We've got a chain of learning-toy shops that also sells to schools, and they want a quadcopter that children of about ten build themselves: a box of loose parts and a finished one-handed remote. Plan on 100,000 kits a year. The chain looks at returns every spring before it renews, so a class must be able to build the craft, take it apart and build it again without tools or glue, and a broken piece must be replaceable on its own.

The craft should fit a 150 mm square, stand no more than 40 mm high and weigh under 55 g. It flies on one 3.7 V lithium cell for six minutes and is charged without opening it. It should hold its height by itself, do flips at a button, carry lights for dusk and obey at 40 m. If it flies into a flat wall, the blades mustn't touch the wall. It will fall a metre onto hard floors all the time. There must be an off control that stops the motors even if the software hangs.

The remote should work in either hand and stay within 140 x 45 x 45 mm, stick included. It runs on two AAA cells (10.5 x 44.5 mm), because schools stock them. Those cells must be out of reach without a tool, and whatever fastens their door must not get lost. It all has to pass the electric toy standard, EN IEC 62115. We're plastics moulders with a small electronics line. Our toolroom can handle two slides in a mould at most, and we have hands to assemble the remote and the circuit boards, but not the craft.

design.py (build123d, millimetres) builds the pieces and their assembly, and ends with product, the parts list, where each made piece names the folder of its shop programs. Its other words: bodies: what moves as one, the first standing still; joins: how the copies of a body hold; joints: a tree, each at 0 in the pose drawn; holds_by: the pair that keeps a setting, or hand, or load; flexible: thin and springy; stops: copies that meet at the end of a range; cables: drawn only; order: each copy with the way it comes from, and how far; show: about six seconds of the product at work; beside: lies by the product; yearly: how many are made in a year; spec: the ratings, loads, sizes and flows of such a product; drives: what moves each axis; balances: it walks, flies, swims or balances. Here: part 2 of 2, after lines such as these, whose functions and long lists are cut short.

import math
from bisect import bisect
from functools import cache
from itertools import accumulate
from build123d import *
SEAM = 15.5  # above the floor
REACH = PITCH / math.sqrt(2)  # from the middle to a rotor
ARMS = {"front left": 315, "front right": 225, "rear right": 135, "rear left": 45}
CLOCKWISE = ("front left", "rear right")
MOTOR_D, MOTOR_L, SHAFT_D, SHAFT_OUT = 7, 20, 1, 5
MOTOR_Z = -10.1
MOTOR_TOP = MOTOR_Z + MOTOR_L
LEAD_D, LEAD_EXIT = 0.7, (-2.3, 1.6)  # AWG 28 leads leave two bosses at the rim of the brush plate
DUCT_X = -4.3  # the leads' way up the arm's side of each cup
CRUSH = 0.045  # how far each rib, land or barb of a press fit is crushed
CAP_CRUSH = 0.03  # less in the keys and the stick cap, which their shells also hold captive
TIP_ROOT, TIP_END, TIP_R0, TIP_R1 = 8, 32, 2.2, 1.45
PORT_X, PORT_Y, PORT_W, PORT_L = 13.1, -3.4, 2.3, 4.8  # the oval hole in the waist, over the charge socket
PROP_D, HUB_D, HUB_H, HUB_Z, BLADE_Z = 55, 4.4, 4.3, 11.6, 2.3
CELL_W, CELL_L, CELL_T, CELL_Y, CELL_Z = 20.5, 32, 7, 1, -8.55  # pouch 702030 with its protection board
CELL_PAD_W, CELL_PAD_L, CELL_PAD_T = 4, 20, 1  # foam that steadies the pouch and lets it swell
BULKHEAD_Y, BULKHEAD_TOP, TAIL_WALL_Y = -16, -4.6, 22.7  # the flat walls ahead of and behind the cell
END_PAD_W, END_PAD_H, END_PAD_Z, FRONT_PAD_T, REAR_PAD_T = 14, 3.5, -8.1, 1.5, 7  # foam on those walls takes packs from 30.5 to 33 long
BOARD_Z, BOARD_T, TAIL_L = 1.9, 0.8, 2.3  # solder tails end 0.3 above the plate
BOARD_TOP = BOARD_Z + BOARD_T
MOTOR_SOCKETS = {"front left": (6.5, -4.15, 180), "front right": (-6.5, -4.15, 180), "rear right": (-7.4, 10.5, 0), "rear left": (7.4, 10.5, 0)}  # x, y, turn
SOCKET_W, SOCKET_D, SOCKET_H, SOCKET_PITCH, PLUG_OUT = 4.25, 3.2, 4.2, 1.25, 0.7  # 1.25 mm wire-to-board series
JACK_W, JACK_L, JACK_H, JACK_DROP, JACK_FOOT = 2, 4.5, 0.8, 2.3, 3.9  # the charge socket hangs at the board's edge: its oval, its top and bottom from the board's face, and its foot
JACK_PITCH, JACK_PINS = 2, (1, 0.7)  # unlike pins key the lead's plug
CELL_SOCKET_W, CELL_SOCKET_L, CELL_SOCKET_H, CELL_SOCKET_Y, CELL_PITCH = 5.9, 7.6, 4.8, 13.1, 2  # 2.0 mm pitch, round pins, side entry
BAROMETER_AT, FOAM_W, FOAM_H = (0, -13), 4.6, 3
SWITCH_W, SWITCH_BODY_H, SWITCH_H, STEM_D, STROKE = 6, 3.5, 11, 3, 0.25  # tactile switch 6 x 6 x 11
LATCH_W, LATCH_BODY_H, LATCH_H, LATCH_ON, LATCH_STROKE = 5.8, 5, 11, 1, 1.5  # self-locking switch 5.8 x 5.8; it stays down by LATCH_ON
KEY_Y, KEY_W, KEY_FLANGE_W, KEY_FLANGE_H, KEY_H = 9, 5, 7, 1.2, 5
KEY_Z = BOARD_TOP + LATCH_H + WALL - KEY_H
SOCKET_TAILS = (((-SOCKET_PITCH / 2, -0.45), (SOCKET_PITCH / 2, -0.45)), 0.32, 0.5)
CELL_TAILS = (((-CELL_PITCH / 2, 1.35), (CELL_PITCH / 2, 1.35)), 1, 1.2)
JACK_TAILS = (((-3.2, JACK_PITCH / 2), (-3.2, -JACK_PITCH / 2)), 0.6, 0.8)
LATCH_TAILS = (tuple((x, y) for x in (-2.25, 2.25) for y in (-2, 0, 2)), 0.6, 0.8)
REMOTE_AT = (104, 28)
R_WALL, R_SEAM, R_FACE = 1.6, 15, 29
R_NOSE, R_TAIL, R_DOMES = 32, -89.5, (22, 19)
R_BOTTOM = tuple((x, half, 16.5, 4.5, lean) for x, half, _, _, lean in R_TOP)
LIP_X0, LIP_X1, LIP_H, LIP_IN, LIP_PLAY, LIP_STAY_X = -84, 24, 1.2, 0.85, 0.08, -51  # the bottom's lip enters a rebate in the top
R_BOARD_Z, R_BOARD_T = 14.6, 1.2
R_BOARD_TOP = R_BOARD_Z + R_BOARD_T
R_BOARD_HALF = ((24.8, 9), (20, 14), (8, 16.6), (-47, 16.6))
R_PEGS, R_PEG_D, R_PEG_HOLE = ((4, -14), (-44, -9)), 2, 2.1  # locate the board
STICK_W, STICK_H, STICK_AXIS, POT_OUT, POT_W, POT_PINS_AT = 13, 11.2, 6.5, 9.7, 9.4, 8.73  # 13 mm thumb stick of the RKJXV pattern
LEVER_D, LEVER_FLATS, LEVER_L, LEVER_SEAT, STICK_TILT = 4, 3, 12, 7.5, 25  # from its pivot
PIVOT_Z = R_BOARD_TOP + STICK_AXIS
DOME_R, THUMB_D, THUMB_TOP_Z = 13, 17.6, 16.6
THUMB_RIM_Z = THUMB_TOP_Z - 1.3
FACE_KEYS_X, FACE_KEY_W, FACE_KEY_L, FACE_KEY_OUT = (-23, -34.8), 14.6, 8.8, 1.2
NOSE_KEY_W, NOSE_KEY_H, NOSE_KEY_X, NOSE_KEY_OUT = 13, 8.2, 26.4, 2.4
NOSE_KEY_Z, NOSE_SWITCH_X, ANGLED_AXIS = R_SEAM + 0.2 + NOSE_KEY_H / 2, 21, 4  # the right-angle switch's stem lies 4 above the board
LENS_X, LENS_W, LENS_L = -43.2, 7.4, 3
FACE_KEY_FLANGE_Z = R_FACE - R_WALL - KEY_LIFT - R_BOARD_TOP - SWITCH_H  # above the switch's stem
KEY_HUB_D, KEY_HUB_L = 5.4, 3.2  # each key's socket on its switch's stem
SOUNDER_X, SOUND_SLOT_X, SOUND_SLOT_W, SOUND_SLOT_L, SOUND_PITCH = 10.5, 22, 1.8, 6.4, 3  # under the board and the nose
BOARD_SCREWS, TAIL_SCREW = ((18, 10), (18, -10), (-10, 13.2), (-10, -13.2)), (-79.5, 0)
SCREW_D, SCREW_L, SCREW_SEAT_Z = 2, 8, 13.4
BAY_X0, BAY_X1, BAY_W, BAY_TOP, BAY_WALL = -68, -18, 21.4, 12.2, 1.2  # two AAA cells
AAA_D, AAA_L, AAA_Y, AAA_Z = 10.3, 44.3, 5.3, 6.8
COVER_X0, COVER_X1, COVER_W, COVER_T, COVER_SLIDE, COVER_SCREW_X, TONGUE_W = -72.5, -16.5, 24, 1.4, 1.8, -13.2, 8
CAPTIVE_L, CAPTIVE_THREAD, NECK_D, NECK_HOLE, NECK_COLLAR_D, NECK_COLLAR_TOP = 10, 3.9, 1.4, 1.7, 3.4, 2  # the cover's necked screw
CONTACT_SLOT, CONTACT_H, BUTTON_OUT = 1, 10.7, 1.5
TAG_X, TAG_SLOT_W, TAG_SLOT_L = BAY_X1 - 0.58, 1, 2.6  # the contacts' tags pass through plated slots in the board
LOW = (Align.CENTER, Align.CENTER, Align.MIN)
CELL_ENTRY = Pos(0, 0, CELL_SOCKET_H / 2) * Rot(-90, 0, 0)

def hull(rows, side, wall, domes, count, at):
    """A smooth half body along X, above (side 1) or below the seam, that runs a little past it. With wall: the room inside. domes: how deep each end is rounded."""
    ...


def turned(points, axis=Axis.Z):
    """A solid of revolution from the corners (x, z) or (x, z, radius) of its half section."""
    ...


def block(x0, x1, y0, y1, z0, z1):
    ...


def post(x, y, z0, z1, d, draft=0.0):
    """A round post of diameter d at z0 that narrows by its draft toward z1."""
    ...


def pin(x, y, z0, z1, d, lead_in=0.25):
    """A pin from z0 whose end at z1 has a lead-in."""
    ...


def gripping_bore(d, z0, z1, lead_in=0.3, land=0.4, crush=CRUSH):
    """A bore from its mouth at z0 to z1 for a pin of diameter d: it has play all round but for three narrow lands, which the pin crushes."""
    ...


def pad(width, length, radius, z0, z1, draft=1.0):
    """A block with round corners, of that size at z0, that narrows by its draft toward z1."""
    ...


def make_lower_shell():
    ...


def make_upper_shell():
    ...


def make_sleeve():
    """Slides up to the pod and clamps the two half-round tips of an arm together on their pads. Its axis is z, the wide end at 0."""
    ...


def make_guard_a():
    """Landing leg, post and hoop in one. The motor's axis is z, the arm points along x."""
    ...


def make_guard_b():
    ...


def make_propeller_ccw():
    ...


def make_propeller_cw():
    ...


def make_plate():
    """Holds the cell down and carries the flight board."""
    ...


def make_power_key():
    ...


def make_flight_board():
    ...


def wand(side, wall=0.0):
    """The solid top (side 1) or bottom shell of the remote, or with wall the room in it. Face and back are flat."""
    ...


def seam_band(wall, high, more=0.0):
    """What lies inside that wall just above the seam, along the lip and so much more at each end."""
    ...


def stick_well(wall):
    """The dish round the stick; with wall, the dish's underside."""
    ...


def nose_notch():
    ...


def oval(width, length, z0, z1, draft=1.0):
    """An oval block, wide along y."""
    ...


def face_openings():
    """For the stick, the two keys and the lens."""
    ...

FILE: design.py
@cache
def make_remote_top():
    screws = [*BOARD_SCREWS, TAIL_SCREW]
    with BuildPart() as room:
        add(wand(1, R_WALL))
        add(stick_well(R_WALL - 0.2), mode=Mode.SUBTRACT)
        add([post(x, y, R_BOARD_TOP, R_FACE, 4, -0.7) for x, y in screws], mode=Mode.SUBTRACT)
        add([pad(1.2, 6, 0.3, R_FACE, R_SEAM + 0.2, 0.6).translate((LIP_STAY_X, way * 19.3, 0)) for way in (1, -1)], mode=Mode.SUBTRACT)  # stays behind the lip
    with BuildPart() as rebate:
        add(seam_band(LIP_IN - LIP_PLAY, LIP_H + 0.2, LIP_PLAY))
        add(wand(1, R_WALL + 2 * LIP_PLAY), mode=Mode.SUBTRACT)
    with BuildPart() as shell:
        add(wand(1))
        add(room.part, mode=Mode.SUBTRACT)
        add(rebate.part, mode=Mode.SUBTRACT)
        add([stick_well(0), nose_notch()], mode=Mode.SUBTRACT)
        add([post(x, y, R_BOARD_TOP - 1, SCREW_SEAT_Z + SCREW_L + 0.8 if x < BAY_X0 else R_FACE - 4, 0.8 * SCREW_D + 0.08, 0.5) for x, y in screws], mode=Mode.SUBTRACT)
        add(face_openings(), mode=Mode.SUBTRACT)
    return shell.part


def cover_outline(play=0.0, slide=0.0):
    """The cell cover in plan, with the ear for its screw; with play and slide, its recess."""
    x0, x1 = COVER_X0 - play, COVER_X1 + play + slide
    with BuildSketch() as plan:
        with Locations(((x0 + x1) / 2, 0)):
            RectangleRounded(x1 - x0, COVER_W + 2 * play, 2.5 + play)
        with Locations((COVER_SCREW_X - 2 + slide / 2, 0)):
            RectangleRounded(11.4 + 2 * play + slide, 8 + 2 * play, 3 + play)
    return plan.sketch


def cell_bay():
    """The hollow for two cells, with a slot at each end for the contacts."""
    middle, length, z0 = (BAY_X0 + BAY_X1) / 2, BAY_X1 - BAY_X0, COVER_T - 0.5
    with BuildPart() as bay:
        add(pad(length + 0.2, BAY_W + 0.2, 0.3, z0, BAY_TOP, 0.55).translate((middle, 0, 0)))
        lips = [(x, y) for x in (BAY_X0 + CONTACT_SLOT + 0.6, BAY_X1 - CONTACT_SLOT - 0.6) for y in (-BAY_W / 2, 0, BAY_W / 2)]
        add([pad(1.2, 2.6, 0.3, BAY_TOP + 0.1, COVER_T, 0.55).translate((x, y, 0)) for x, y in lips], mode=Mode.SUBTRACT)
        add(pad(3, 1.2, 0.3, BAY_TOP + 0.1, COVER_T, 0.55).translate((BAY_X1 - 0.3, 0, 0)), mode=Mode.SUBTRACT)  # between plus and minus
    return bay.part


def tongue_window():
    """Through the ledge of the cover's recess, so that the tongue lies on the floor behind it."""
    half, front = TONGUE_W / 2 + 0.3, COVER_X0 + 1.3 + COVER_SLIDE
    return block(COVER_X0 - 1.6, front, -half, half, R_WALL, 3.2).fuse(block(COVER_X0 - 0.15, front, -half, half, COVER_T, 3.2))


def tag_slots():
    return [block(BAY_X1 - CONTACT_SLOT, BAY_X1 - 0.02, y - 1.3, y + 1.3, BAY_TOP, BAY_TOP + BAY_WALL + 0.3) for y in (AAA_Y, -AAA_Y)]


def screw_holes():
    return [post(x, y, SCREW_SEAT_Z - 0.1, R_BOARD_TOP + 0.3, SCREW_D + 0.3) for x, y in (*BOARD_SCREWS, TAIL_SCREW)]


def sound_holes():
    """Slots in the slope under the nose, where neither a finger nor the table covers them."""
    slot = pad(SOUND_SLOT_L, SOUND_SLOT_W, 0.8, -0.3, 5.2)
    return [slot.translate((SOUND_SLOT_X, k * SOUND_PITCH, 0)) for k in (-1.5, -0.5, 0.5, 1.5)]


def screw_wells():
    return [post(x, y, -1, SCREW_SEAT_Z, 4.5, 0.6) for x, y in (*BOARD_SCREWS, TAIL_SCREW)]


def captive_pocket():
    """Room for the cover's collar and for the thread of its loosened screw, while the cover slides."""
    width = NECK_COLLAR_D + 0.4
    return pad(width + COVER_SLIDE, width, width / 2 - 0.15, COVER_T - 0.5, CAPTIVE_L - CAPTIVE_THREAD).translate((COVER_SCREW_X + COVER_SLIDE / 2, 0, 0))


@cache
def make_remote_bottom():
    middle, length = (BAY_X0 + BAY_X1) / 2, BAY_X1 - BAY_X0
    with BuildPart() as room:
        add(wand(-1, R_WALL))
        extrude(cover_outline(BAY_WALL, COVER_SLIDE), amount=COVER_T + BAY_WALL + 0.2, mode=Mode.SUBTRACT)
        add(pad(length + 2 * BAY_WALL + 0.4, BAY_W + 2 * BAY_WALL + 0.4, 1.4, 0, BAY_TOP + BAY_WALL, 0.7).translate((middle, 0, 0)), mode=Mode.SUBTRACT)
        add([post(x, y, 0, R_BOARD_Z, 7, 0.6) for x, y in BOARD_SCREWS], mode=Mode.SUBTRACT)
        add(post(COVER_SCREW_X, 0, 0, CAPTIVE_L + 1.7, 4.7, 1), mode=Mode.SUBTRACT)
        add(pad(11.5, NECK_COLLAR_D + 0.4 + 2 * BAY_WALL, 2.5, 0, CAPTIVE_L - CAPTIVE_THREAD + BAY_WALL).translate((COVER_SCREW_X - 0.8, 0, 0)), mode=Mode.SUBTRACT)
        add([block(x - 0.6, x + 0.6, -4, 4, BAY_TOP, R_BOARD_Z) for x in FACE_KEYS_X], mode=Mode.SUBTRACT)  # under the board's switches
        add(post(*TAIL_SCREW, 0, R_SEAM + 1, 7, 0.6), mode=Mode.SUBTRACT)
        add([post(x, y, R_BOARD_Z, BAY_TOP if x < BAY_X1 else 0, R_PEG_D + 0.4, -0.7) for x, y in R_PEGS], mode=Mode.SUBTRACT)
    with BuildPart() as lip:
        add(seam_band(LIP_IN, LIP_H))
        add(hull(R_BOTTOM, -1, R_WALL, R_DOMES, 40, Plane.XY.offset(R_SEAM)), mode=Mode.SUBTRACT)
    with BuildPart() as shell:
        add(wand(-1))
        add(room.part, mode=Mode.SUBTRACT)
        add(lip.part)
        add([post(*TAIL_SCREW, R_SEAM, R_BOARD_TOP, 6), *[pin(x, y, R_BOARD_Z, R_BOARD_TOP + 0.6, R_PEG_D, 0.4) for x, y in R_PEGS]])
        extrude(cover_outline(0.15, COVER_SLIDE), amount=COVER_T, mode=Mode.SUBTRACT)
        add(cell_bay(), mode=Mode.SUBTRACT)
        add([*screw_wells(), captive_pocket(), post(COVER_SCREW_X, 0, 0, CAPTIVE_L + 0.6, 0.8 * SCREW_D + 0.14, 0.5)], mode=Mode.SUBTRACT)
        add([tongue_window(), *tag_slots(), *screw_holes(), *sound_holes()], mode=Mode.SUBTRACT)
    return shell.part


def make_cell_cover():
    with BuildPart() as cover:
        extrude(cover_outline(), amount=COVER_T)
        with BuildSketch(Plane.XZ):  # the tongue
            Polygon((COVER_X0 + 1.2, COVER_T), (COVER_X0 + 1.2, R_WALL + 1.35), (COVER_X0 - 1.3, R_WALL + 1.35), (COVER_X0 - 1.3, R_WALL + 0.4),
                    (COVER_X0 - 0.8, R_WALL + 0.15), (COVER_X0, R_WALL + 0.15), (COVER_X0, COVER_T), align=None)
        extrude(amount=TONGUE_W / 2, both=True)
        add(post(COVER_SCREW_X, 0, COVER_T, NECK_COLLAR_TOP, NECK_COLLAR_D, 2))
        hole = NECK_HOLE / 2  # narrower than the screw's thread, which is driven through it once
        add(turned([(0, -0.1), (2, -0.1), (2, 0.1), (hole, 2.1 - hole), (hole, 3), (0, 3)]).translate((COVER_SCREW_X, 0, 0)), mode=Mode.SUBTRACT)
    return cover.part


def lever_socket():
    """For the lever's flatted end: play all round but for a land on each of its four faces."""
    with BuildPart() as bore:
        with BuildSketch(Plane.XY.offset(LEVER_SEAT)):
            Circle(LEVER_D / 2 + 0.04)
            Rectangle(2 * LEVER_D, LEVER_FLATS + 0.08, mode=Mode.INTERSECT)
            for size, turn in ((LEVER_D, 0), (LEVER_FLATS, 90)):
                with PolarLocations(size / 2 - CAP_CRUSH + 0.5, 2, turn):
                    Rectangle(1, 0.4, mode=Mode.SUBTRACT)
        extrude(amount=LEVER_L - LEVER_SEAT)
        add(post(0, 0, LEVER_SEAT - 0.1, LEVER_SEAT + 0.9, LEVER_D + 0.7, 45))
    return bore.part


def make_stick_cap():
    """Dome, neck and thumb pad, about the stick's pivot."""
    inside, neck, skirt, socket_z, top = DOME_R - 1.1, LEVER_D / 2 + 1.4, 1, LEVER_SEAT, THUMB_TOP_Z
    on_dome = lambda radius, r: (r, math.sqrt(radius**2 - r**2))
    with BuildPart() as cap:
        with BuildSketch(Plane.XZ):
            with BuildLine():
                RadiusArc(on_dome(DOME_R, neck), on_dome(DOME_R, skirt)[::-1], DOME_R)
                Line(on_dome(DOME_R, skirt)[::-1], on_dome(inside, skirt)[::-1])
                RadiusArc(on_dome(inside, neck - 0.3), on_dome(inside, skirt)[::-1], inside)
                Polyline(on_dome(inside, neck - 0.3), (neck - 0.4, socket_z), (0, socket_z), (0, top))
                RadiusArc((0, top), (THUMB_D / 2 - 2, top - 0.5), 46)
                Line((THUMB_D / 2 - 2, top - 0.5), (THUMB_D / 2 - 1.1, top - 0.2))
                RadiusArc((THUMB_D / 2 - 1.1, top - 0.2), (THUMB_D / 2, THUMB_RIM_Z), 1.1)
                Polyline((THUMB_D / 2, THUMB_RIM_Z), (THUMB_D / 2 - 0.4, top - 1.9), (neck, top - 2.1), on_dome(DOME_R, neck))
            make_face()
        revolve(axis=Axis.Z)
        add([lever_socket(), post(0, 0, LEVER_L, top - 1.3, LEVER_FLATS - 0.3, 1)], mode=Mode.SUBTRACT)
    return cap.part


def stem_socket(seat, roof):
    """Grips a switch's stem, whose end stops at seat; cored on up to roof."""
    return gripping_bore(STEM_D, seat - KEY_HUB_L, seat, crush=CAP_CRUSH).fuse(post(0, 0, seat, roof, STEM_D - 1.2, 1))


def make_face_key():
    """Its z = 0 is the top of the switch's stem."""
    flange, top = FACE_KEY_FLANGE_Z, R_FACE + FACE_KEY_OUT - R_BOARD_TOP - SWITCH_H
    with BuildPart() as key:
        add(oval(FACE_KEY_W, FACE_KEY_L, flange, top))
        fillet(key.faces().sort_by(Axis.Z)[-1].edges(), 0.8)
        add(oval(FACE_KEY_W + 2, FACE_KEY_L + 1.4, flange - 1, flange))
        add(oval(FACE_KEY_W - 2.2, FACE_KEY_L - 2.2, flange - 1, top - 1.3), mode=Mode.SUBTRACT)
        add(pad(FACE_KEY_L - 1, KEY_HUB_D, 0.5, top - 1.3, flange - 1))
        add(post(0, 0, flange - 1, -KEY_HUB_L, KEY_HUB_D - 0.2, 1))
        add(stem_socket(0, top - 1.3), mode=Mode.SUBTRACT)
    return key.part


def make_nose_key():
    """Its z is the way it stands out; z = 0 is the back of its wings."""
    top, stem = R_NOSE + NOSE_KEY_OUT - NOSE_KEY_X, NOSE_SWITCH_X + SWITCH_H - NOSE_KEY_X
    with BuildPart() as key:
        add(pad(NOSE_KEY_H, NOSE_KEY_W, 1.2, 0, top, 0.6))
        fillet(key.faces().sort_by(Axis.Z)[-1].edges(), 0.8)
        add(pad(NOSE_KEY_H / 2, NOSE_KEY_W + 2.4, 0.6, 0, 1))
        add(pad(NOSE_KEY_H - 2.4, NOSE_KEY_W - 2.4, 0.5, 0, top - 1.3, 0.6), mode=Mode.SUBTRACT)
        add(pad(NOSE_KEY_H - 1.4, KEY_HUB_D, 0.4, top - 1.3, stem - KEY_HUB_L))
        add(stem_socket(stem, top - 1.3).translate((NOSE_KEY_Z - R_BOARD_TOP - ANGLED_AXIS, 0, 0)), mode=Mode.SUBTRACT)
    return key.part


def make_lamp_lens():
    """A light pipe that stands astride the red lamp, so that a finger can't push it in. Its z = 0 is the underside of the top shell's face."""
    foot = R_BOARD_TOP + 0.2 - R_FACE + R_WALL
    with BuildPart() as lens:
        with BuildSketch():
            SlotOverall(LENS_W + 0.04, LENS_L + 0.04, rotation=90)
        extrude(amount=R_WALL + 0.2)
        chamfer(lens.faces().sort_by(Axis.Z)[-1].edges(), 0.25)
        add(oval(LENS_W + 2, LENS_L + 1.2, 0, -1))
        add(pad(2.2, LENS_W - 0.6, 0.6, -1, foot))
        add(pad(4, 3.6, 0.3, foot, foot + 1.4, 2), mode=Mode.SUBTRACT)
    return lens.part


def remote_board_outline():
    with BuildSketch() as plan:
        Polygon(*R_BOARD_HALF, *[(x, -y) for x, y in R_BOARD_HALF[::-1]], align=None)
        fillet(plan.vertices(), 2)
    return plan.sketch


def make_remote_board():
    with BuildPart() as board:
        extrude(remote_board_outline(), amount=R_BOARD_T, dir=(0, 0, 1))
        with BuildSketch():
            with Locations(*BOARD_SCREWS):
                Circle(SCREW_D / 2 + 0.1)
            with Locations(*R_PEGS):
                Circle(R_PEG_HOLE / 2)
            with Locations((TAG_X, AAA_Y), (TAG_X, -AAA_Y)):
                SlotOverall(TAG_SLOT_L, TAG_SLOT_W, rotation=90)
        extrude(amount=R_BOARD_T, mode=Mode.SUBTRACT)
    return board.part


# ---------------------------------------------------------------- bought parts
def make_motor_stator():
    """Can, bearing tube with its two bushes, magnet and brush plate. Its z = 0 is the lead end."""
    can, shaft = MOTOR_D / 2, SHAFT_D / 2 + 0.02
    with BuildPart() as stator:
        add(turned([(0, 0), (can, 0, 0.2), (can, MOTOR_L, 0.4), (shaft, MOTOR_L), (shaft, MOTOR_L - 1.6), (0.75, MOTOR_L - 1.6), (0.75, 7), (shaft, 7), (shaft, 5.4),
                    (2.5, 5.4), (2.5, 18), (1.1, 18), (1.1, MOTOR_L - 0.4), (can - 0.35, MOTOR_L - 0.4), (can - 0.35, 3), (1, 3), (1, 1), (0, 1)]))
        add([post(LEAD_EXIT[0], way * LEAD_EXIT[1], 0.1, -1, 1.2) for way in (1, -1)])
    return stator.part


def make_motor_rotor():
    """Shaft, commutator, hub and cup winding."""
    with BuildPart() as rotor:
        add(turned([(0, 1.03), (0.8, 1.03), (0.8, 3.6), (3, 3.6), (3, 17.5), (2.65, 17.5), (2.65, 4.9), (1, 4.9), (1, 5.35), (SHAFT_D / 2, 5.35),
                    (SHAFT_D / 2, MOTOR_L + SHAFT_OUT - 0.1), (SHAFT_D / 2 - 0.1, MOTOR_L + SHAFT_OUT), (0, MOTOR_L + SHAFT_OUT)]))
    return rotor.part


def make_cell():
    with BuildPart() as cell:
        Box(CELL_W, CELL_L, CELL_T, align=LOW)
        fillet(cell.edges().filter_by(Axis.Y), 2.6)
    return cell.part


def make_cell_pad():
    with BuildPart() as foam:
        Box(CELL_PAD_W, CELL_PAD_L, CELL_PAD_T, align=LOW)
    return foam.part


def end_pad(thick):
    """Foam at its free thickness, which runs along y."""
    with BuildPart() as foam:
        Box(END_PAD_W, thick, END_PAD_H, align=(Align.CENTER, Align.MIN, Align.MIN))
    return foam.part


def make_front_pad():
    return end_pad(FRONT_PAD_T)


def make_rear_pad():
    return end_pad(REAR_PAD_T)


def tails(pattern):
    spots, d, _ = pattern
    return [post(x, y, 0, -TAIL_L, d) for x, y in spots]


def socket(width, depth, height, wall=0.45):
    with BuildPart() as part:
        Box(width, depth, height, align=LOW)
        add(block(wall - width / 2, width / 2 - wall, wall - depth / 2, depth / 2 - wall, 1, height), mode=Mode.SUBTRACT)
        add(block(-0.5, 0.5, -depth / 2, 0, 1.5, height), mode=Mode.SUBTRACT)  # keyway
    return part.part


def plug(width, depth, height, out, wall=0.45, grip=0.015):
    with BuildPart() as part:
        add(block(wall - width / 2 - grip, width / 2 - wall + grip, wall - depth / 2, depth / 2 - wall, 1, height))
        add(block(-0.45, 0.45, 0.1 - depth / 2, 0, 1.6, height))  # key
        add(block(0.15 - width / 2, width / 2 - 0.15, wall - depth / 2, depth / 2 - wall, height, height + out))
    return part.part


def make_motor_socket():
    with BuildPart() as part:
        add(socket(SOCKET_W, SOCKET_D, SOCKET_H))
        add(tails(SOCKET_TAILS))
    return part.part


def make_motor_plug():
    return plug(SOCKET_W, SOCKET_D, SOCKET_H, PLUG_OUT)


def make_cell_socket():
    """Lies on the board, with its mouth toward +y."""
    with BuildPart() as part:
        add(CELL_ENTRY * socket(CELL_SOCKET_W, CELL_SOCKET_H, CELL_SOCKET_L))
        add(tails(CELL_TAILS))
    return part.part


def make_charge_socket():
    """Stands on the board by its foot; the plug comes from above, along z."""
    with BuildPart() as jack:
        with BuildSketch(Plane.XY.offset(-JACK_DROP)):
            SlotOverall(JACK_L, JACK_W, rotation=90)
        extrude(amount=JACK_DROP + JACK_H)
        add(block(-JACK_FOOT, -JACK_W / 4, -JACK_PITCH + 0.3, JACK_PITCH - 0.3, 0, JACK_H))
        add([post(0, y, JACK_H, 0.4 - JACK_DROP, d) for (_, y), d in zip(JACK_TAILS[0], JACK_PINS)], mode=Mode.SUBTRACT)
        add(tails(JACK_TAILS))
    return jack.part


def make_cell_plug():
    return plug(CELL_SOCKET_W, CELL_SOCKET_H, CELL_SOCKET_L, 1.4)


def make_barometer_foam():
    with BuildPart() as foam:
        Box(FOAM_W, FOAM_W, FOAM_H, align=LOW)
        Box(FOAM_W - 1.6, FOAM_W - 1.6, 1.3, align=LOW, mode=Mode.SUBTRACT)
    return foam.part


def make_switch_body():
    with BuildPart() as body:
        Box(SWITCH_W, SWITCH_W, SWITCH_BODY_H, align=LOW)
        add([post(0, 0, 2 - STROKE, 3, 4.5), post(0, 0, 2, SWITCH_BODY_H, 3.56)], mode=Mode.SUBTRACT)
    return body.part


def make_angled_switch_body():
    with BuildPart() as body:
        add(make_switch_body())
        add(block(SWITCH_W / 2, ANGLED_AXIS, -SWITCH_W / 2, SWITCH_W / 2, 0, SWITCH_BODY_H))  # foot
    return body.part


def make_switch_stem():
    with BuildPart() as stem:
        add(turned([(0, 2), (2.2, 2), (2.2, 3), (1.75, 3), (1.75, 4.5), (STEM_D / 2, 7), (STEM_D / 2, SWITCH_H - 0.2), (STEM_D / 2 - 0.2, SWITCH_H), (0, SWITCH_H)]))
    return stem.part


def make_latching_switch_body():
    with BuildPart() as body:
        Box(LATCH_W, LATCH_W, LATCH_BODY_H, align=LOW)
        add([post(0, 0, 3 - LATCH_STROKE, 4.2, 4.2), post(0, 0, 3, LATCH_BODY_H, STEM_D + 0.06)], mode=Mode.SUBTRACT)
        add(tails(LATCH_TAILS))
    return body.part


def make_latching_switch_stem():
    with BuildPart() as stem:
        add(turned([(0, 3), (2.05, 3), (2.05, 4.2), (STEM_D / 2, 4.2), (STEM_D / 2, LATCH_H - 0.2), (STEM_D / 2 - 0.2, LATCH_H), (0, LATCH_H)]))
    return stem.part


def trunnions(length, d):
    return Solid.make_cylinder(d / 2, length, Plane.YZ.offset(-length / 2))


def make_stick_base():
    """Frame and its two potentiometers, about the pivot."""
    rod, tilt, top = LEVER_D / 2, math.radians(STICK_TILT), STICK_H - STICK_AXIS
    with BuildPart() as pot:
        add(block(-POT_OUT, -STICK_W / 2, -POT_W / 2, POT_W / 2, -STICK_AXIS, 0))
        add(trunnions(POT_OUT - STICK_W / 2, POT_W - 0.2).translate((-(POT_OUT + STICK_W / 2) / 2, 0, 0)))
    with BuildPart() as base:
        add(block(-STICK_W / 2, STICK_W / 2, -STICK_W / 2, STICK_W / 2, -STICK_AXIS, top))
        add([pot.part, pot.part.rotate(Axis.Z, 90)])
        Sphere(4.4, mode=Mode.SUBTRACT)
        add(trunnions(STICK_W - 0.9, 2.06), mode=Mode.SUBTRACT)
        add(turned([(0, 0), (rod / math.cos(tilt) + 0.02, 0), (rod / math.cos(tilt) + 0.02 + top * math.tan(tilt), top), (0, top)]), mode=Mode.SUBTRACT)
    return base.part


def make_stick_yoke():
    with BuildPart() as yoke:
        Cylinder(4.1, 2.4)
        add(trunnions(STICK_W - 1, 2))
        Cylinder(3.04, 3, mode=Mode.SUBTRACT)
        add(trunnions(9, 1.26).rotate(Axis.Z, 90), mode=Mode.SUBTRACT)
    return yoke.part


def make_stick_lever():
    with BuildPart() as lever:
        Sphere(3)
        add([pin(0, 0, 0, LEVER_L, LEVER_D), trunnions(8, 1.2).rotate(Axis.Z, 90)])
        add([block(-3, 3, way * LEVER_FLATS / 2, way * 3, LEVER_SEAT - 0.5, LEVER_L) for way in (1, -1)], mode=Mode.SUBTRACT)
    return lever.part


def contact(y0, y1, button=None, spring=None, tag=None):
    """A plated plate for the slot at x = 0, which faces +x; the y of its button, conical spring and solder tag."""
    reach = BAY_X1 - BAY_X0 - BUTTON_OUT - AAA_L
    with BuildPart() as part:
        add(block(0, 0.5, y0, y1, BAY_TOP - CONTACT_H, BAY_TOP))
        add([block(0, CONTACT_SLOT + CRUSH, y, y + 0.8, BAY_TOP - 3, BAY_TOP) for y in (y0, y1 - 0.8)])  # barbs
        if button:
            add(turned([(0, 0), (0, 2.6), (BUTTON_OUT, 2, 0.4), (BUTTON_OUT, 0)], Axis.X).translate((0, button, AAA_Z)))
        if spring:
            coil = Edge.make_helix(0.9, reach - 0.4, 3.3, center=(0.3, spring, AAA_Z), normal=(1, 0, 0), angle=-22)
            add(Solid.sweep(Face(Wire.make_circle(0.25, Plane(coil @ 0, z_dir=coil % 0))), coil, is_frenet=True))
        if tag:
            add(block(0.1, 0.5, tag - 0.8, tag + 0.8, BAY_TOP, R_BOARD_TOP + 1.2))
    return part.part


def make_plus_contact():
    return contact(-BAY_W / 2, -0.6, button=-AAA_Y, tag=-AAA_Y)


def make_minus_contact():
    return contact(0.6, BAY_W / 2, spring=AAA_Y, tag=AAA_Y)


def make_bridge_contact():
    return contact(-BAY_W / 2, BAY_W / 2, button=-AAA_Y, spring=AAA_Y)

def make_aaa_cell():
    with BuildPart() as cell:
        add(turned([(0, 0), (4.75, 0), (AAA_D / 2, 0.5), (AAA_D / 2, 42.6), (4.75, 43.1), (1.85, 43.1), (1.85, AAA_L), (0, AAA_L)]))
    return cell.part


def make_remote_screw():
    with BuildPart() as screw:
        add(turned([(0, -SCREW_L), (0.2, -SCREW_L), (1, 1.6 - SCREW_L), (1, 0), (1.9, 0), (1.9, 0.9), (1.3, 1.66), (0, 1.66)]))
        add([block(-1, 1, -0.2, 0.2, 0.8, 2), block(-0.2, 0.2, -1, 1, 0.8, 2)], mode=Mode.SUBTRACT)
    return screw.part


def make_cover_screw():
    neck, thread = NECK_D / 2, CAPTIVE_THREAD - CAPTIVE_L
    with BuildPart() as screw:
        add(turned([(0, -CAPTIVE_L), (0.6, -CAPTIVE_L), (1, 0.5 - CAPTIVE_L), (1, thread), (neck, thread), (neck, neck - 2.1), (1.9, -0.2), (1.9, 0), (0, 0)]))
        add([block(-1, 1, -0.2, 0.2, -0.8, 1), block(-0.2, 0.2, -1, 1, -0.8, 1)], mode=Mode.SUBTRACT)
    return screw.part


# ---------------------------------------------------------------- assembly
CRAFT = Pos(0, 0, SEAM)
REMOTE = Pos(*REMOTE_AT) * Rot(0, 0, 90)
ROTORS = {name: CRAFT * Rot(0, 0, angle) * Pos(REACH, 0, 0) for name, angle in ARMS.items()}
TURNS_CW = [ROTORS[name] for name in ARMS if name in CLOCKWISE]
TURNS_CCW = [ROTORS[name] for name in ARMS if name not in CLOCKWISE]
SOCKETS = {name: CRAFT * Pos(x, y, BOARD_TOP) * Rot(0, 0, turn) for name, (x, y, turn) in MOTOR_SOCKETS.items()}
CELL_SOCKET = CRAFT * Pos(0, CELL_SOCKET_Y, BOARD_TOP)
SWITCHES = [CRAFT * Pos(0, KEY_Y, BOARD_TOP), *[REMOTE * Pos(x, 0, R_BOARD_TOP) for x in FACE_KEYS_X], REMOTE * Pos(NOSE_SWITCH_X, 0, R_BOARD_TOP + ANGLED_AXIS) * Rot(0, 90, 0)]
PIVOT = REMOTE * Pos(0, 0, PIVOT_Z)
FRONT_CONTACTS = REMOTE * Pos(BAY_X1, 0, 0) * Rot(0, 0, 180)

if __name__ == "__main__":
    stator, rotor, sleeve = make_motor_stator(), make_motor_rotor(), make_sleeve()
    guard_a, guard_b, propeller_cw, propeller_ccw = make_guard_a(), make_guard_b(), make_propeller_cw(), make_propeller_ccw()
    motor_socket, motor_plug, switch_body, switch_stem = make_motor_socket(), make_motor_plug(), make_switch_body(), make_switch_stem()
    face_key, aaa_cell, remote_screw = make_face_key(), make_aaa_cell(), make_remote_screw()
    assembly = Compound(children=[
        CRAFT * make_lower_shell(),  # Lower shell-1
        CRAFT * make_upper_shell(),  # Upper shell-1
        CRAFT * make_plate(),  # Perforated plate-1
        CRAFT * Pos(0, CELL_Y, CELL_Z) * make_cell(),  # Flight cell-1
        CRAFT * Pos(0, 0, CELL_Z + CELL_T) * make_cell_pad(),  # Cell pad-1
        CRAFT * Pos(0, BULKHEAD_Y, END_PAD_Z) * make_front_pad(),  # Front pad-1
        CRAFT * Pos(0, TAIL_WALL_Y - REAR_PAD_T, END_PAD_Z) * make_rear_pad(),  # Rear pad-1
        CRAFT * Pos(0, 0, BOARD_Z) * make_flight_board(),  # Flight board-1
        CRAFT * Pos(*BAROMETER_AT, BOARD_TOP) * make_barometer_foam(),  # Barometer foam-1
        *[place * motor_socket for place in SOCKETS.values()],  # Motor socket
        *[place * motor_plug for place in SOCKETS.values()],  # Motor plug
        CRAFT * Pos(PORT_X, PORT_Y, BOARD_TOP) * make_charge_socket(),  # Charge socket-1
        CELL_SOCKET * make_cell_socket(),  # Cell socket-1
        CELL_SOCKET * CELL_ENTRY * make_cell_plug(),  # Cell plug-1
        SWITCHES[0] * make_latching_switch_body(),  # Latching switch body-1
        SWITCHES[0] * make_latching_switch_stem(),  # Latching switch stem-1
        *[place * switch_body for place in SWITCHES[1:3]],  # Switch body
        *[place * switch_stem for place in SWITCHES[1:3]],  # Switch stem
        SWITCHES[3] * make_angled_switch_body(),  # Angled switch body-1
        SWITCHES[3] * make_switch_stem(),  # Angled switch stem-1
        CRAFT * Pos(0, KEY_Y, KEY_Z) * make_power_key(),  # Power key-1
        *[place * Pos(0, 0, MOTOR_Z) * stator for place in TURNS_CW],  # Motor stator
        *[place * Pos(0, 0, MOTOR_Z) * rotor for place in TURNS_CW],  # Motor rotor
        *[place * Pos(0, 0, MOTOR_Z) * stator for place in TURNS_CCW],  # Anticlockwise motor stator
        *[place * Pos(0, 0, MOTOR_Z) * rotor for place in TURNS_CCW],  # Anticlockwise motor rotor
        *[place * Pos(0, 0, HUB_Z) * propeller_cw for place in TURNS_CW],  # Clockwise propeller
        *[place * Pos(0, 0, HUB_Z) * propeller_ccw for place in TURNS_CCW],  # Anticlockwise propeller
        *[place * Pos(TIP_ROOT, 0, 0) * Rot(0, 90, 0) * sleeve for place in ROTORS.values()],  # Sleeve
        *[place * guard_a for place in TURNS_CCW],  # Guard A
        *[place * guard_b for place in TURNS_CW],  # Guard B
        REMOTE * make_remote_bottom(),  # Remote bottom-1
        REMOTE * make_remote_top(),  # Remote top-1
        REMOTE * make_cell_cover(),  # Cell cover-1
        REMOTE * Pos(0, 0, R_BOARD_Z) * make_remote_board(),  # Remote board-1
        PIVOT * make_stick_base(),  # Stick base-1
        PIVOT * make_stick_yoke(),  # Stick yoke-1
        PIVOT * make_stick_lever(),  # Stick lever-1
        PIVOT * make_stick_cap(),  # Stick cap-1
        *[place * Pos(0, 0, SWITCH_H) * face_key for place in SWITCHES[1:3]],  # Face key
        REMOTE * Pos(NOSE_KEY_X, 0, NOSE_KEY_Z) * Rot(0, 90, 0) * make_nose_key(),  # Nose key-1
        REMOTE * Pos(LENS_X, 0, R_FACE - R_WALL) * make_lamp_lens(),  # Lamp lens-1
        FRONT_CONTACTS * make_plus_contact(),  # Plus contact-1
        FRONT_CONTACTS * make_minus_contact(),  # Minus contact-1
        REMOTE * Pos(BAY_X0, 0, 0) * make_bridge_contact(),  # Bridge contact-1
        REMOTE * Pos(BAY_X1 - BUTTON_OUT - AAA_L, AAA_Y, AAA_Z) * Rot(0, 90, 0) * aaa_cell,  # AAA cell-1
        REMOTE * Pos(BAY_X0 + BUTTON_OUT + AAA_L, -AAA_Y, AAA_Z) * Rot(0, -90, 0) * aaa_cell,  # AAA cell-2
        *[REMOTE * Pos(x, y, SCREW_SEAT_Z) * Rot(180, 0, 0) * remote_screw for x, y in (*BOARD_SCREWS, TAIL_SCREW)],  # Remote screw
        REMOTE * Pos(COVER_SCREW_X, 0, 0) * Rot(180, 0, 0) * make_cover_screw(),  # Cover screw-1
    ])


def at(place, *point):
    return [round(v, 3) for v in (place * Pos(*point)).position]


def copies(piece, count):
    return [f"{piece}-{k + 1}" for k in range(count)]


def lead(d, colour, corners):
    """A wire through corners, which are rounded to three diameters where there is room."""
    points = [Vector(p) for p in corners]
    ways = [(b - a).normalized() for a, b in zip(points, points[1:])]
    through = [(points[0], ways[0])]
    for before, corner, after, way_in, way_out in zip(points, points[1:], points[2:], ways, ways[1:]):
        room = min((0.95 if p in (points[0], points[-1]) else 0.49) * (corner - p).length for p in (before, after))
        back = min(3.1 * d * math.tan(math.radians(way_in.get_angle(way_out)) / 2) + 0.1, room)
        through += [(corner - way_in * back, way_in), (corner + way_out * back, way_out)]
    through.append((points[-1], ways[-1]))
    return {"d": d, "finish": f"{colour} plastic", "through": [["frame", [round(v, 3) for v in p], [round(v, 3) for v in way]] for p, way in through]}


def motor_lead(name, way):
    """From the brush plate, up the duct, through the forks and round the dowel's boss, and over the board's edge to its plug. way: 1 on the side of the arm that is nearer to the nose or tail."""
    x, y, turn = MOTOR_SOCKETS[name]
    sx, sy, plug_top = math.copysign(1, x), math.copysign(1, y), BOARD_TOP + SOCKET_H + PLUG_OUT
    pole, under_can = x - sx * way * SOCKET_PITCH / 2, MOTOR_Z - LEAD_D
    in_cup = [(*LEAD_EXIT, under_can), (DUCT_X, LEAD_D / 2, under_can), (DUCT_X, LEAD_D / 2, LEAD_Z)]
    in_arm = [(station - REACH, aside, LEAD_Z) for station, aside in LEAD_IN_ARM]
    in_body = [(sx * u, sy * v, z) for u, v, z in LEAD_IN_BODY[sy, way]] + [(pole, y, plug_top + 2.4), (pole, y, plug_top)]
    plus, minus = ("red", "blue") if name in CLOCKWISE else ("white", "black")
    return lead(LEAD_D, plus if (pole < x) == (turn == 0) else minus,
                [at(ROTORS[name], u, way * sx * sy * v, z) for u, v, z in in_cup + in_arm] + [at(CRAFT, *corner) for corner in in_body])


def cell_lead(colour, x):
    """From the plug, round the niche in the tail and over the rear pad to the cell's protection board."""
    high, low, loop = BOARD_TOP + CELL_SOCKET_H / 2, BULKHEAD_TOP + 1.3, TAIL_WALL_Y + 4.3
    return lead(1.3, colour, [at(CRAFT, x, y, z) for y, z in ((CELL_SOCKET_Y + CELL_SOCKET_L + 1.4, high), (loop, high), (loop, low), (CELL_Y + CELL_L / 2, low))])


# The motor leads' corners: in the arm as station and offset, at LEAD_Z; in the body by end (1: the tail) and lead
LEAD_Z, LEAD_IN_ARM = -1.2, ((32.2, LEAD_D / 2), (28.8, 2.2), (26.4, 2.2), (23.6, LEAD_D / 2), (20.4, LEAD_D / 2))
LEAD_IN_BODY = {(1, 1): ((9.3, 15.6, 1.3), (5.1, 15.4, 9.8)), (1, -1): ((7.7, 14.6, 3.1), (5.7, 14.9, 9.8)),
                (-1, 1): ((10, 14.8, 1.5), (8.6, 15.1, 2.9), (1.5, 7.4, 9.8)), (-1, -1): ((9.9, 13.2, 1.9), (9.2, 11.4, 5), (1.6, 8.2, 9.6))}
FLIGHT_ANTENNA, REMOTE_ANTENNA = (3.6, -7.7), (-44.6, 8.1)  # solder holes
UP, DOWN = [0, 0, 1], [0, 0, -1]
OUTWARD = [[round(v, 4) for v in Vector(1, 0, 0).rotate(Axis.Z, angle)] for angle in ARMS.values()]
PROPELLERS = [f"{'Clockwise' if name in CLOCKWISE else 'Anticlockwise'} propeller-{k // 2 + 1}" for k, name in enumerate(ARMS)]
GUARDS = [f"Guard {'B' if name in CLOCKWISE else 'A'}-{k // 2 + 1}" for k, name in enumerate(ARMS)]
KEYS = {"power key": "Power key-1", "start key": "Face key-1", "mode key": "Face key-2", "flip key": "Nose key-1"}
STEMS, SWITCH_BODIES = ([f"Latching switch {part}-1", *copies(f"Switch {part}", 2), f"Angled switch {part}-1"] for part in ("stem", "body"))
STROKES = [LATCH_STROKE, STROKE, STROKE, STROKE]
STATORS, ARMATURES = ([f"{'Motor' if name in CLOCKWISE else 'Anticlockwise motor'} {part}-{k // 2 + 1}" for k, name in enumerate(ARMS)] for part in ("stator", "rotor"))
ORANGE, BLACK = "#ff5a14 plastic", "#1e1e20 plastic"
MOTOR = "coreless brushed DC motor 7 x 20, 3.7 V, 48000 rpm unloaded, 1.5 A rated, shaft 1 mm"
MOTOR_CW, MOTOR_CCW = f"{MOTOR}, clockwise (CW), red plus and blue leads", f"{MOTOR}, anticlockwise (CCW), white plus and black leads"
SWITCH = "tactile switch 6 x 6 x 11, 1.6 N, 12 V 50 mA"
LATCHING_SWITCH = "self-locking push switch 5.8 x 5.8 x 11, push on, push off, 2 N, 30 V 0.1 A"
STICK = "two-axis thumb joystick module 13 x 13 x 11.2, RKJXV pattern, 10k, spring centred"


def moulded(folder, material, finish):
    return {"folder": folder, "material": material, "finish": finish}


product = {
    "name": "CX 002 DIY quadcopter with wand remote",
    "yearly": 100000,
    "pieces": {
        "Lower shell": moulded("lower_shell", "ABS", ORANGE),
        "Upper shell": moulded("upper_shell", "ABS", ORANGE),
        "Perforated plate": moulded("plate", "ABS", ORANGE),
        "Power key": moulded("power_key", "ABS", ORANGE),
        "Sleeve": moulded("sleeve", "PP", ORANGE),
        "Guard A": moulded("guard_a", "PP", ORANGE),
        "Guard B": moulded("guard_b", "PP", ORANGE),
        "Clockwise propeller": moulded("propeller_cw", "PP", ORANGE),
        "Anticlockwise propeller": moulded("propeller_ccw", "PP", ORANGE),
        "Flight board": {"folder": "flight_board", "material": "FR4", "finish": "dark green"},
        "Remote top": moulded("remote_top", "ABS", BLACK),
        "Remote bottom": moulded("remote_bottom", "ABS", BLACK),
        "Cell cover": moulded("cell_cover", "ABS", BLACK),
        "Stick cap": moulded("stick_cap", "ABS", BLACK),
        "Face key": moulded("face_key", "ABS", BLACK),
        "Nose key": moulded("nose_key", "ABS", BLACK),
        "Lamp lens": moulded("lamp_lens", "PC", "#d8283c plastic"),
        "Remote board": {"folder": "remote_board", "material": "FR4", "finish": "green"},
        # Motors, switches, stick and plugs are of several materials, of which the main one is named
        "Motor stator": {"bought": MOTOR_CW, "material": "steel", "finish": "nickel", "grams": 2.7},
        "Motor rotor": {"bought": MOTOR_CW, "material": "steel", "finish": "steel", "grams": 0.6},
        "Anticlockwise motor stator": {"bought": MOTOR_CCW, "material": "steel", "finish": "nickel", "grams": 2.7},
        "Anticlockwise motor rotor": {"bought": MOTOR_CCW, "material": "steel", "finish": "steel", "grams": 0.6},
        "Flight cell": {"bought": "LiPo pouch cell 702030, 32 long with its protection board and thermistor, 3.7 V 300 mAh 30C, 60C burst, trips at 18 A", "finish": "aluminium", "grams": 9},
        "Cell pad": {"bought": "self-adhesive foam strip 20 x 4 x 1", "material": "foam", "finish": "black foam", "grams": 0.01},
        "Front pad": {"bought": "self-adhesive foam strip 14 x 3.5 x 1.5", "material": "foam", "finish": "black foam", "grams": 0.01},
        "Rear pad": {"bought": "self-adhesive foam strip 14 x 3.5 x 7", "material": "foam", "finish": "black foam", "grams": 0.04},
        "Motor socket": {"bought": "wire-to-board socket 1.25 mm, 2 pins, upright, 2 A", "material": "PA6", "finish": "white plastic", "grams": 0.08},
        "Motor plug": {"bought": "crimp plug 1.25 mm, 2 pins, keyed, 2 A", "material": "PA6", "finish": "white plastic", "grams": 0.05},
        "Charge socket": {"bought": "charge socket, two sunk contacts at 2.0 mm, keyed, top entry, edge mount, 1 A", "material": "PA6", "finish": "black plastic", "grams": 0.1},
        "Cell socket": {"bought": "flight-cell socket, two solid round 1 mm pins at 2.0 mm, side entry, 9 A, 15 A burst", "material": "PA6", "finish": "black plastic", "grams": 0.2},
        "Cell plug": {"bought": "flight-cell plug, two poles at 2.0 mm, keyed, 9 A, 15 A burst", "material": "PA6", "finish": "black plastic", "grams": 0.15},
        "Barometer foam": {"bought": "self-adhesive open-cell foam cap for barometers, 4.6 x 4.6 x 3", "material": "foam", "finish": "black foam", "grams": 0.01},
        "Latching switch body": {"bought": LATCHING_SWITCH, "material": "PA6", "finish": "black plastic", "grams": 0.3},
        "Latching switch stem": {"bought": LATCHING_SWITCH, "material": "PA6", "finish": "black plastic", "grams": 0.08},
        "Switch body": {"bought": SWITCH, "material": "PA6", "finish": "black plastic", "grams": 0.22},
        "Switch stem": {"bought": SWITCH, "material": "PA6", "finish": "black plastic", "grams": 0.08},
        "Angled switch body": {"bought": f"right-angle {SWITCH}", "material": "PA6", "finish": "black plastic", "grams": 0.35},
        "Angled switch stem": {"bought": f"right-angle {SWITCH}", "material": "PA6", "finish": "black plastic", "grams": 0.08},
        "Stick base": {"bought": STICK, "material": "steel", "finish": "zinc steel", "grams": 3},
        "Stick yoke": {"bought": STICK, "material": "acetal (POM)", "finish": "white plastic", "grams": 0.2},
        "Stick lever": {"bought": STICK, "material": "acetal (POM)", "finish": "white plastic", "grams": 0.4},
        "Plus contact": {"bought": "AAA battery contact, button, with solder tag", "material": "spring steel", "finish": "nickel", "grams": 0.4},
        "Minus contact": {"bought": "AAA battery contact, conical spring 8 mm free, with solder tag", "material": "spring steel", "finish": "nickel", "grams": 0.5, "flexible": True},
        "Bridge contact": {"bought": "AAA battery contact, double, button and conical spring 8 mm free", "material": "spring steel", "finish": "nickel", "grams": 0.9, "flexible": True},
        "AAA cell": {"bought": "CELL AAA", "grams": 11.5},
        "Remote screw": {"bought": f"TAPPING {SCREW_D}x{SCREW_L}"},
        "Cover screw": {"bought": "captive countersunk tapping screw for plastics 2 x 10, necked to 1.4", "material": "steel", "finish": "blackened steel", "grams": 0.15,
                        "threads": [{"male": True, "d": SCREW_D, "pitch": -0.9, "from": [0, 0, CAPTIVE_THREAD - CAPTIVE_L], "to": [0, 0, -CAPTIVE_L]}]},
    },
    "bodies": {
        "frame": ["Lower shell-1"],
        **{f"{name} rotor": [ARMATURES[k], PROPELLERS[k]] for k, name in enumerate(ARMS)},
        **{name: [key, stem] for (name, key), stem in zip(KEYS.items(), STEMS)},
        "stick yoke": ["Stick yoke-1"],
        "stick": ["Stick lever-1", "Stick cap-1"],
    },
    # The sleeves, which hold the shells together, spring over the tips' pads and are shut in by the guards; the boards are gripped between the shells
    "joins": [
        ["Upper shell-1", "Lower shell-1", "press"],
        ["Perforated plate-1", "Lower shell-1", "press"],
        *[[motor, "Lower shell-1", "press"] for motor in STATORS],
        *[[propeller, shaft, "press"] for propeller, shaft in zip(PROPELLERS, ARMATURES)],
        *[[guard, "Lower shell-1", "snap"] for guard in GUARDS],
        *[[part, "Flight board-1", "solder"] for part in (*copies("Motor socket", 4), "Charge socket-1", "Cell socket-1", SWITCH_BODIES[0])],
        *[[plug, socket, "press"] for plug, socket in zip([*copies("Motor plug", 4), "Cell plug-1"], [*copies("Motor socket", 4), "Cell socket-1"])],
        ["Barometer foam-1", "Flight board-1", "glue"],
        ["Cell pad-1", "Flight cell-1", "glue"],
        *[[foam, "Lower shell-1", "glue"] for foam in ("Front pad-1", "Rear pad-1")],
        *[[key, stem, "press"] for key, stem in zip(KEYS.values(), STEMS)],
        *[[part, "Remote board-1", "solder"] for part in (*SWITCH_BODIES[1:], "Stick base-1", "Plus contact-1", "Minus contact-1")],
        ["Stick cap-1", "Stick lever-1", "press"],
        ["Lamp lens-1", "Remote top-1", "press"],
        *[[f"{kind} contact-1", "Remote bottom-1", "press"] for kind in ("Plus", "Minus", "Bridge")],
    ],
    "joints": [
        *[{"name": name, "type": "hinge", "on": "frame", "moves": f"{name} rotor", "at": at(ROTORS[name], 0, 0, MOTOR_TOP), "axis": DOWN if name in CLOCKWISE else UP} for name in ARMS],
        # Keys and stick are moved by hand and come back by their units' own springs; the stick's gate is round, so both tilts together reach only 25 degrees
        *[{"name": name, "type": "slide", "on": "frame", "moves": name, "at": at(place, 0, 0, SWITCH_BODY_H), "axis": [0, -1, 0] if name == "flip key" else DOWN,
           "range": [0, stroke], "holds_by": "hand"} for name, place, stroke in zip(KEYS, SWITCHES, STROKES)],
        *[{"name": name, "type": "hinge", "on": on, "moves": moves, "at": at(PIVOT, 0, 0, 0), "axis": axis, "range": [-STICK_TILT, STICK_TILT], "holds_by": "hand"}
          for name, on, moves, axis in (("stick yaw", "frame", "stick yoke", [0, 1, 0]), ("stick climb", "stick yoke", "stick", [-1, 0, 0]))],
    ],
    "stops": [{"joint": name, "at": end, "between": [stem, body]} for name, stem, body, stroke in zip(KEYS, STEMS, SWITCH_BODIES, STROKES) for end in (0, stroke)],
    # Direct drive: the motor (0.97 ohm) gives 1.0 mN m at 30,000 rpm and 1.5 A, and stalls at 2.8 mN m and 3.8 A; speed in degrees a second.
    # Its propeller lifts about 11 g at 17,000 rpm and 0.9 A in a hover; at full throttle 21 g at 23,000 rpm and 1.5 A, or 25 g at 1.8 A on a full cell.
    "drives": [{"joint": name, "by": [STATORS[k], ARMATURES[k]], "rated": 0.001, "peak": 0.0028, "speed": 180000} for k, name in enumerate(ARMS)],
    "balances": True,
    # Rails: CELL, 3.7 V (4.2 V full), from the flight cell through its leads and plug; VBAT, behind the main MOSFET, 7.1 A at full throttle; +3V0, 3.0 V 60 mA, from VBAT;
    #   the remote's 3 V 30 mA, from two AAA cells through the soldered contact tags and a MOSFET against reversed cells.
    # Peak: four motors that start at once on a full cell draw 13.3 A for a few milliseconds; cell (18 A), cell plug (15 A) and main MOSFET (35 A) bear it.
    # Motors: each on a low-side MOSFET (5 A) with a flyback diode and a 20 milliohm shunt, through two leads and its plug, red or white on pin 1; no brakes, no encoders.
    #   The controller reads each shunt in every PWM cycle and brings a start or stall down to the plug's 2 A within 2 ms; it switches off a motor that stays blocked for 0.1 s
    # Sensors: inertial sensor and barometer on the flight board's I2C bus, the tilt sensor on the remote's; a divider reads the cell. Each radio has a wire antenna with a free end.
    # Stop: the power key's latching switch alone works the main MOSFET, so letting it up cuts motors and controller whatever the firmware does.
    # Charging: the cell stays in the craft. The charger (4.2 V 0.3 A) is in the plug of the USB lead, and feeds the cell through the charge socket and a 0.5 A resettable fuse
    "cables": [
        *[motor_lead(name, way) for name in ARMS for way in (1, -1)],
        cell_lead("red", -CELL_PITCH / 2),
        cell_lead("black", CELL_PITCH / 2),
        lead(0.6, "grey", [at(CRAFT, *FLIGHT_ANTENNA, BOARD_TOP), at(CRAFT, *FLIGHT_ANTENNA, 5), at(CRAFT, FLIGHT_ANTENNA[0], -19, 5), at(CRAFT, 3, -25, -1.5), at(CRAFT, -4, -23, -5)]),
        lead(0.6, "grey", [at(REMOTE, *REMOTE_ANTENNA, R_BOARD_TOP), at(REMOTE, *REMOTE_ANTENNA, 20), at(REMOTE, -17, REMOTE_ANTENNA[1], 20)]),
    ],
    "order": [
        {"put": ["Lower shell-1"]},
        {"put": ["Front pad-1", "Rear pad-1"], "from": UP, "travel": 12},
        {"put": ["Flight cell-1"], "from": UP, "travel": 15},
        {"put": ["Cell pad-1"], "from": UP, "travel": 10},
        {"put": ["Perforated plate-1"], "from": UP, "travel": 10},
        *[{"put": list(motor), "from": UP, "travel": 15} for motor in zip(STATORS, ARMATURES)],
        {"group": "flight controller", "steps": [
            {"put": ["Flight board-1"]},
            {"put": [*copies("Motor socket", 4), "Cell socket-1", "Barometer foam-1"], "from": UP, "travel": 10},
            {"put": ["Charge socket-1"], "from": UP, "travel": 10},
            {"put": [SWITCH_BODIES[0], STEMS[0]], "from": UP, "travel": 10}]},
        {"put": ["@flight controller"], "from": UP, "travel": 20},
        {"put": copies("Motor plug", 4), "from": UP, "travel": 15},
        {"put": ["Cell plug-1"], "path": [[0, 7, 0], [0, 0, 15]]},
        {"put": ["Power key-1"], "from": UP, "travel": 10},
        {"put": ["Upper shell-1"], "from": UP, "travel": 20},
        *[{"put": [f"Sleeve-{k + 1}"], "from": way, "travel": 26} for k, way in enumerate(OUTWARD)],
        *[{"put": [guard], "from": way, "travel": 40} for guard, way in zip(GUARDS, OUTWARD)],
        {"put": PROPELLERS, "from": UP, "travel": 10},
        {"group": "remote electronics", "steps": [
            {"put": ["Remote board-1"]},
            *[{"put": [body, stem], "from": UP, "travel": 15} for body, stem in zip(SWITCH_BODIES[1:], STEMS[1:])],
            {"put": ["Stick base-1", "Stick yoke-1", "Stick lever-1"], "from": UP, "travel": 15},
            {"put": ["Stick cap-1", *copies("Face key", 2)], "from": UP, "travel": 20},
            {"put": ["Nose key-1"], "from": [0, 1, 0], "travel": 10}]},
        {"group": "remote lid", "steps": [{"put": ["Remote top-1"]}, {"put": ["Lamp lens-1"], "from": DOWN, "travel": 16}]},
        {"group": "remote", "steps": [
            {"put": ["Remote bottom-1"]},
            {"put": ["Plus contact-1", "Minus contact-1", "Bridge contact-1"], "from": DOWN, "travel": 16},
            {"put": ["@remote electronics"], "from": UP, "travel": 10},
            {"put": ["@remote lid"], "from": UP, "travel": 25},
            {"put": copies("Remote screw", 5), "from": DOWN, "travel": 24},
            *[{"put": [cell], "from": DOWN, "travel": 14} for cell in copies("AAA cell", 2)],
            {"put": ["Cell cover-1"], "path": [[0, COVER_SLIDE, 0], [0, 0, -10]]},
            {"put": ["Cover screw-1"], "from": DOWN, "travel": CAPTIVE_L}]},
        {"put": ["@remote"], "from": UP, "travel": 40},
    ],
    "beside": ["Remote bottom-1"],
    "show": [
        {"move": {"power key": LATCH_STROKE}, "seconds": 0.3},
        {"move": {"power key": LATCH_ON, "start key": STROKE}, "light": True, "seconds": 0.3},
        {"move": {"start key": 0, **{name: 540 for name in ARMS}}, "seconds": 1.2},
        {"move": {"stick climb": STICK_TILT, **{name: 2340 for name in ARMS}}, "seconds": 1.4, "steady": True},
        {"move": {"stick climb": 0, "stick yaw": STICK_TILT, **{name: 4500 if name in CLOCKWISE else 3780 for name in ARMS}}, "seconds": 1.4, "steady": True},
        {"move": {"stick yaw": 0, "mode key": STROKE, **{name: 5760 for name in ARMS}}, "seconds": 1.2, "steady": True},
        {"move": {"mode key": 0, "flip key": STROKE, **{name: 7560 if "left" in name else 6480 for name in ARMS}}, "seconds": 1, "steady": True},
        {"move": {"flip key": 0, "stick climb": -STICK_TILT, **{name: 8640 for name in ARMS}}, "seconds": 1.4, "steady": True},
        {"move": {"stick climb": 0, **{name: 9000 for name in ARMS}}, "seconds": 1},
        {"move": {"power key": LATCH_STROKE}, "seconds": 0.2},
        {"move": {"power key": 0}, "light": False, "seconds": 0.2},
    ],
    "spec": {"grams": 110, "volts": 3.7, "watts": 8, "run_hours": 0.1},
}
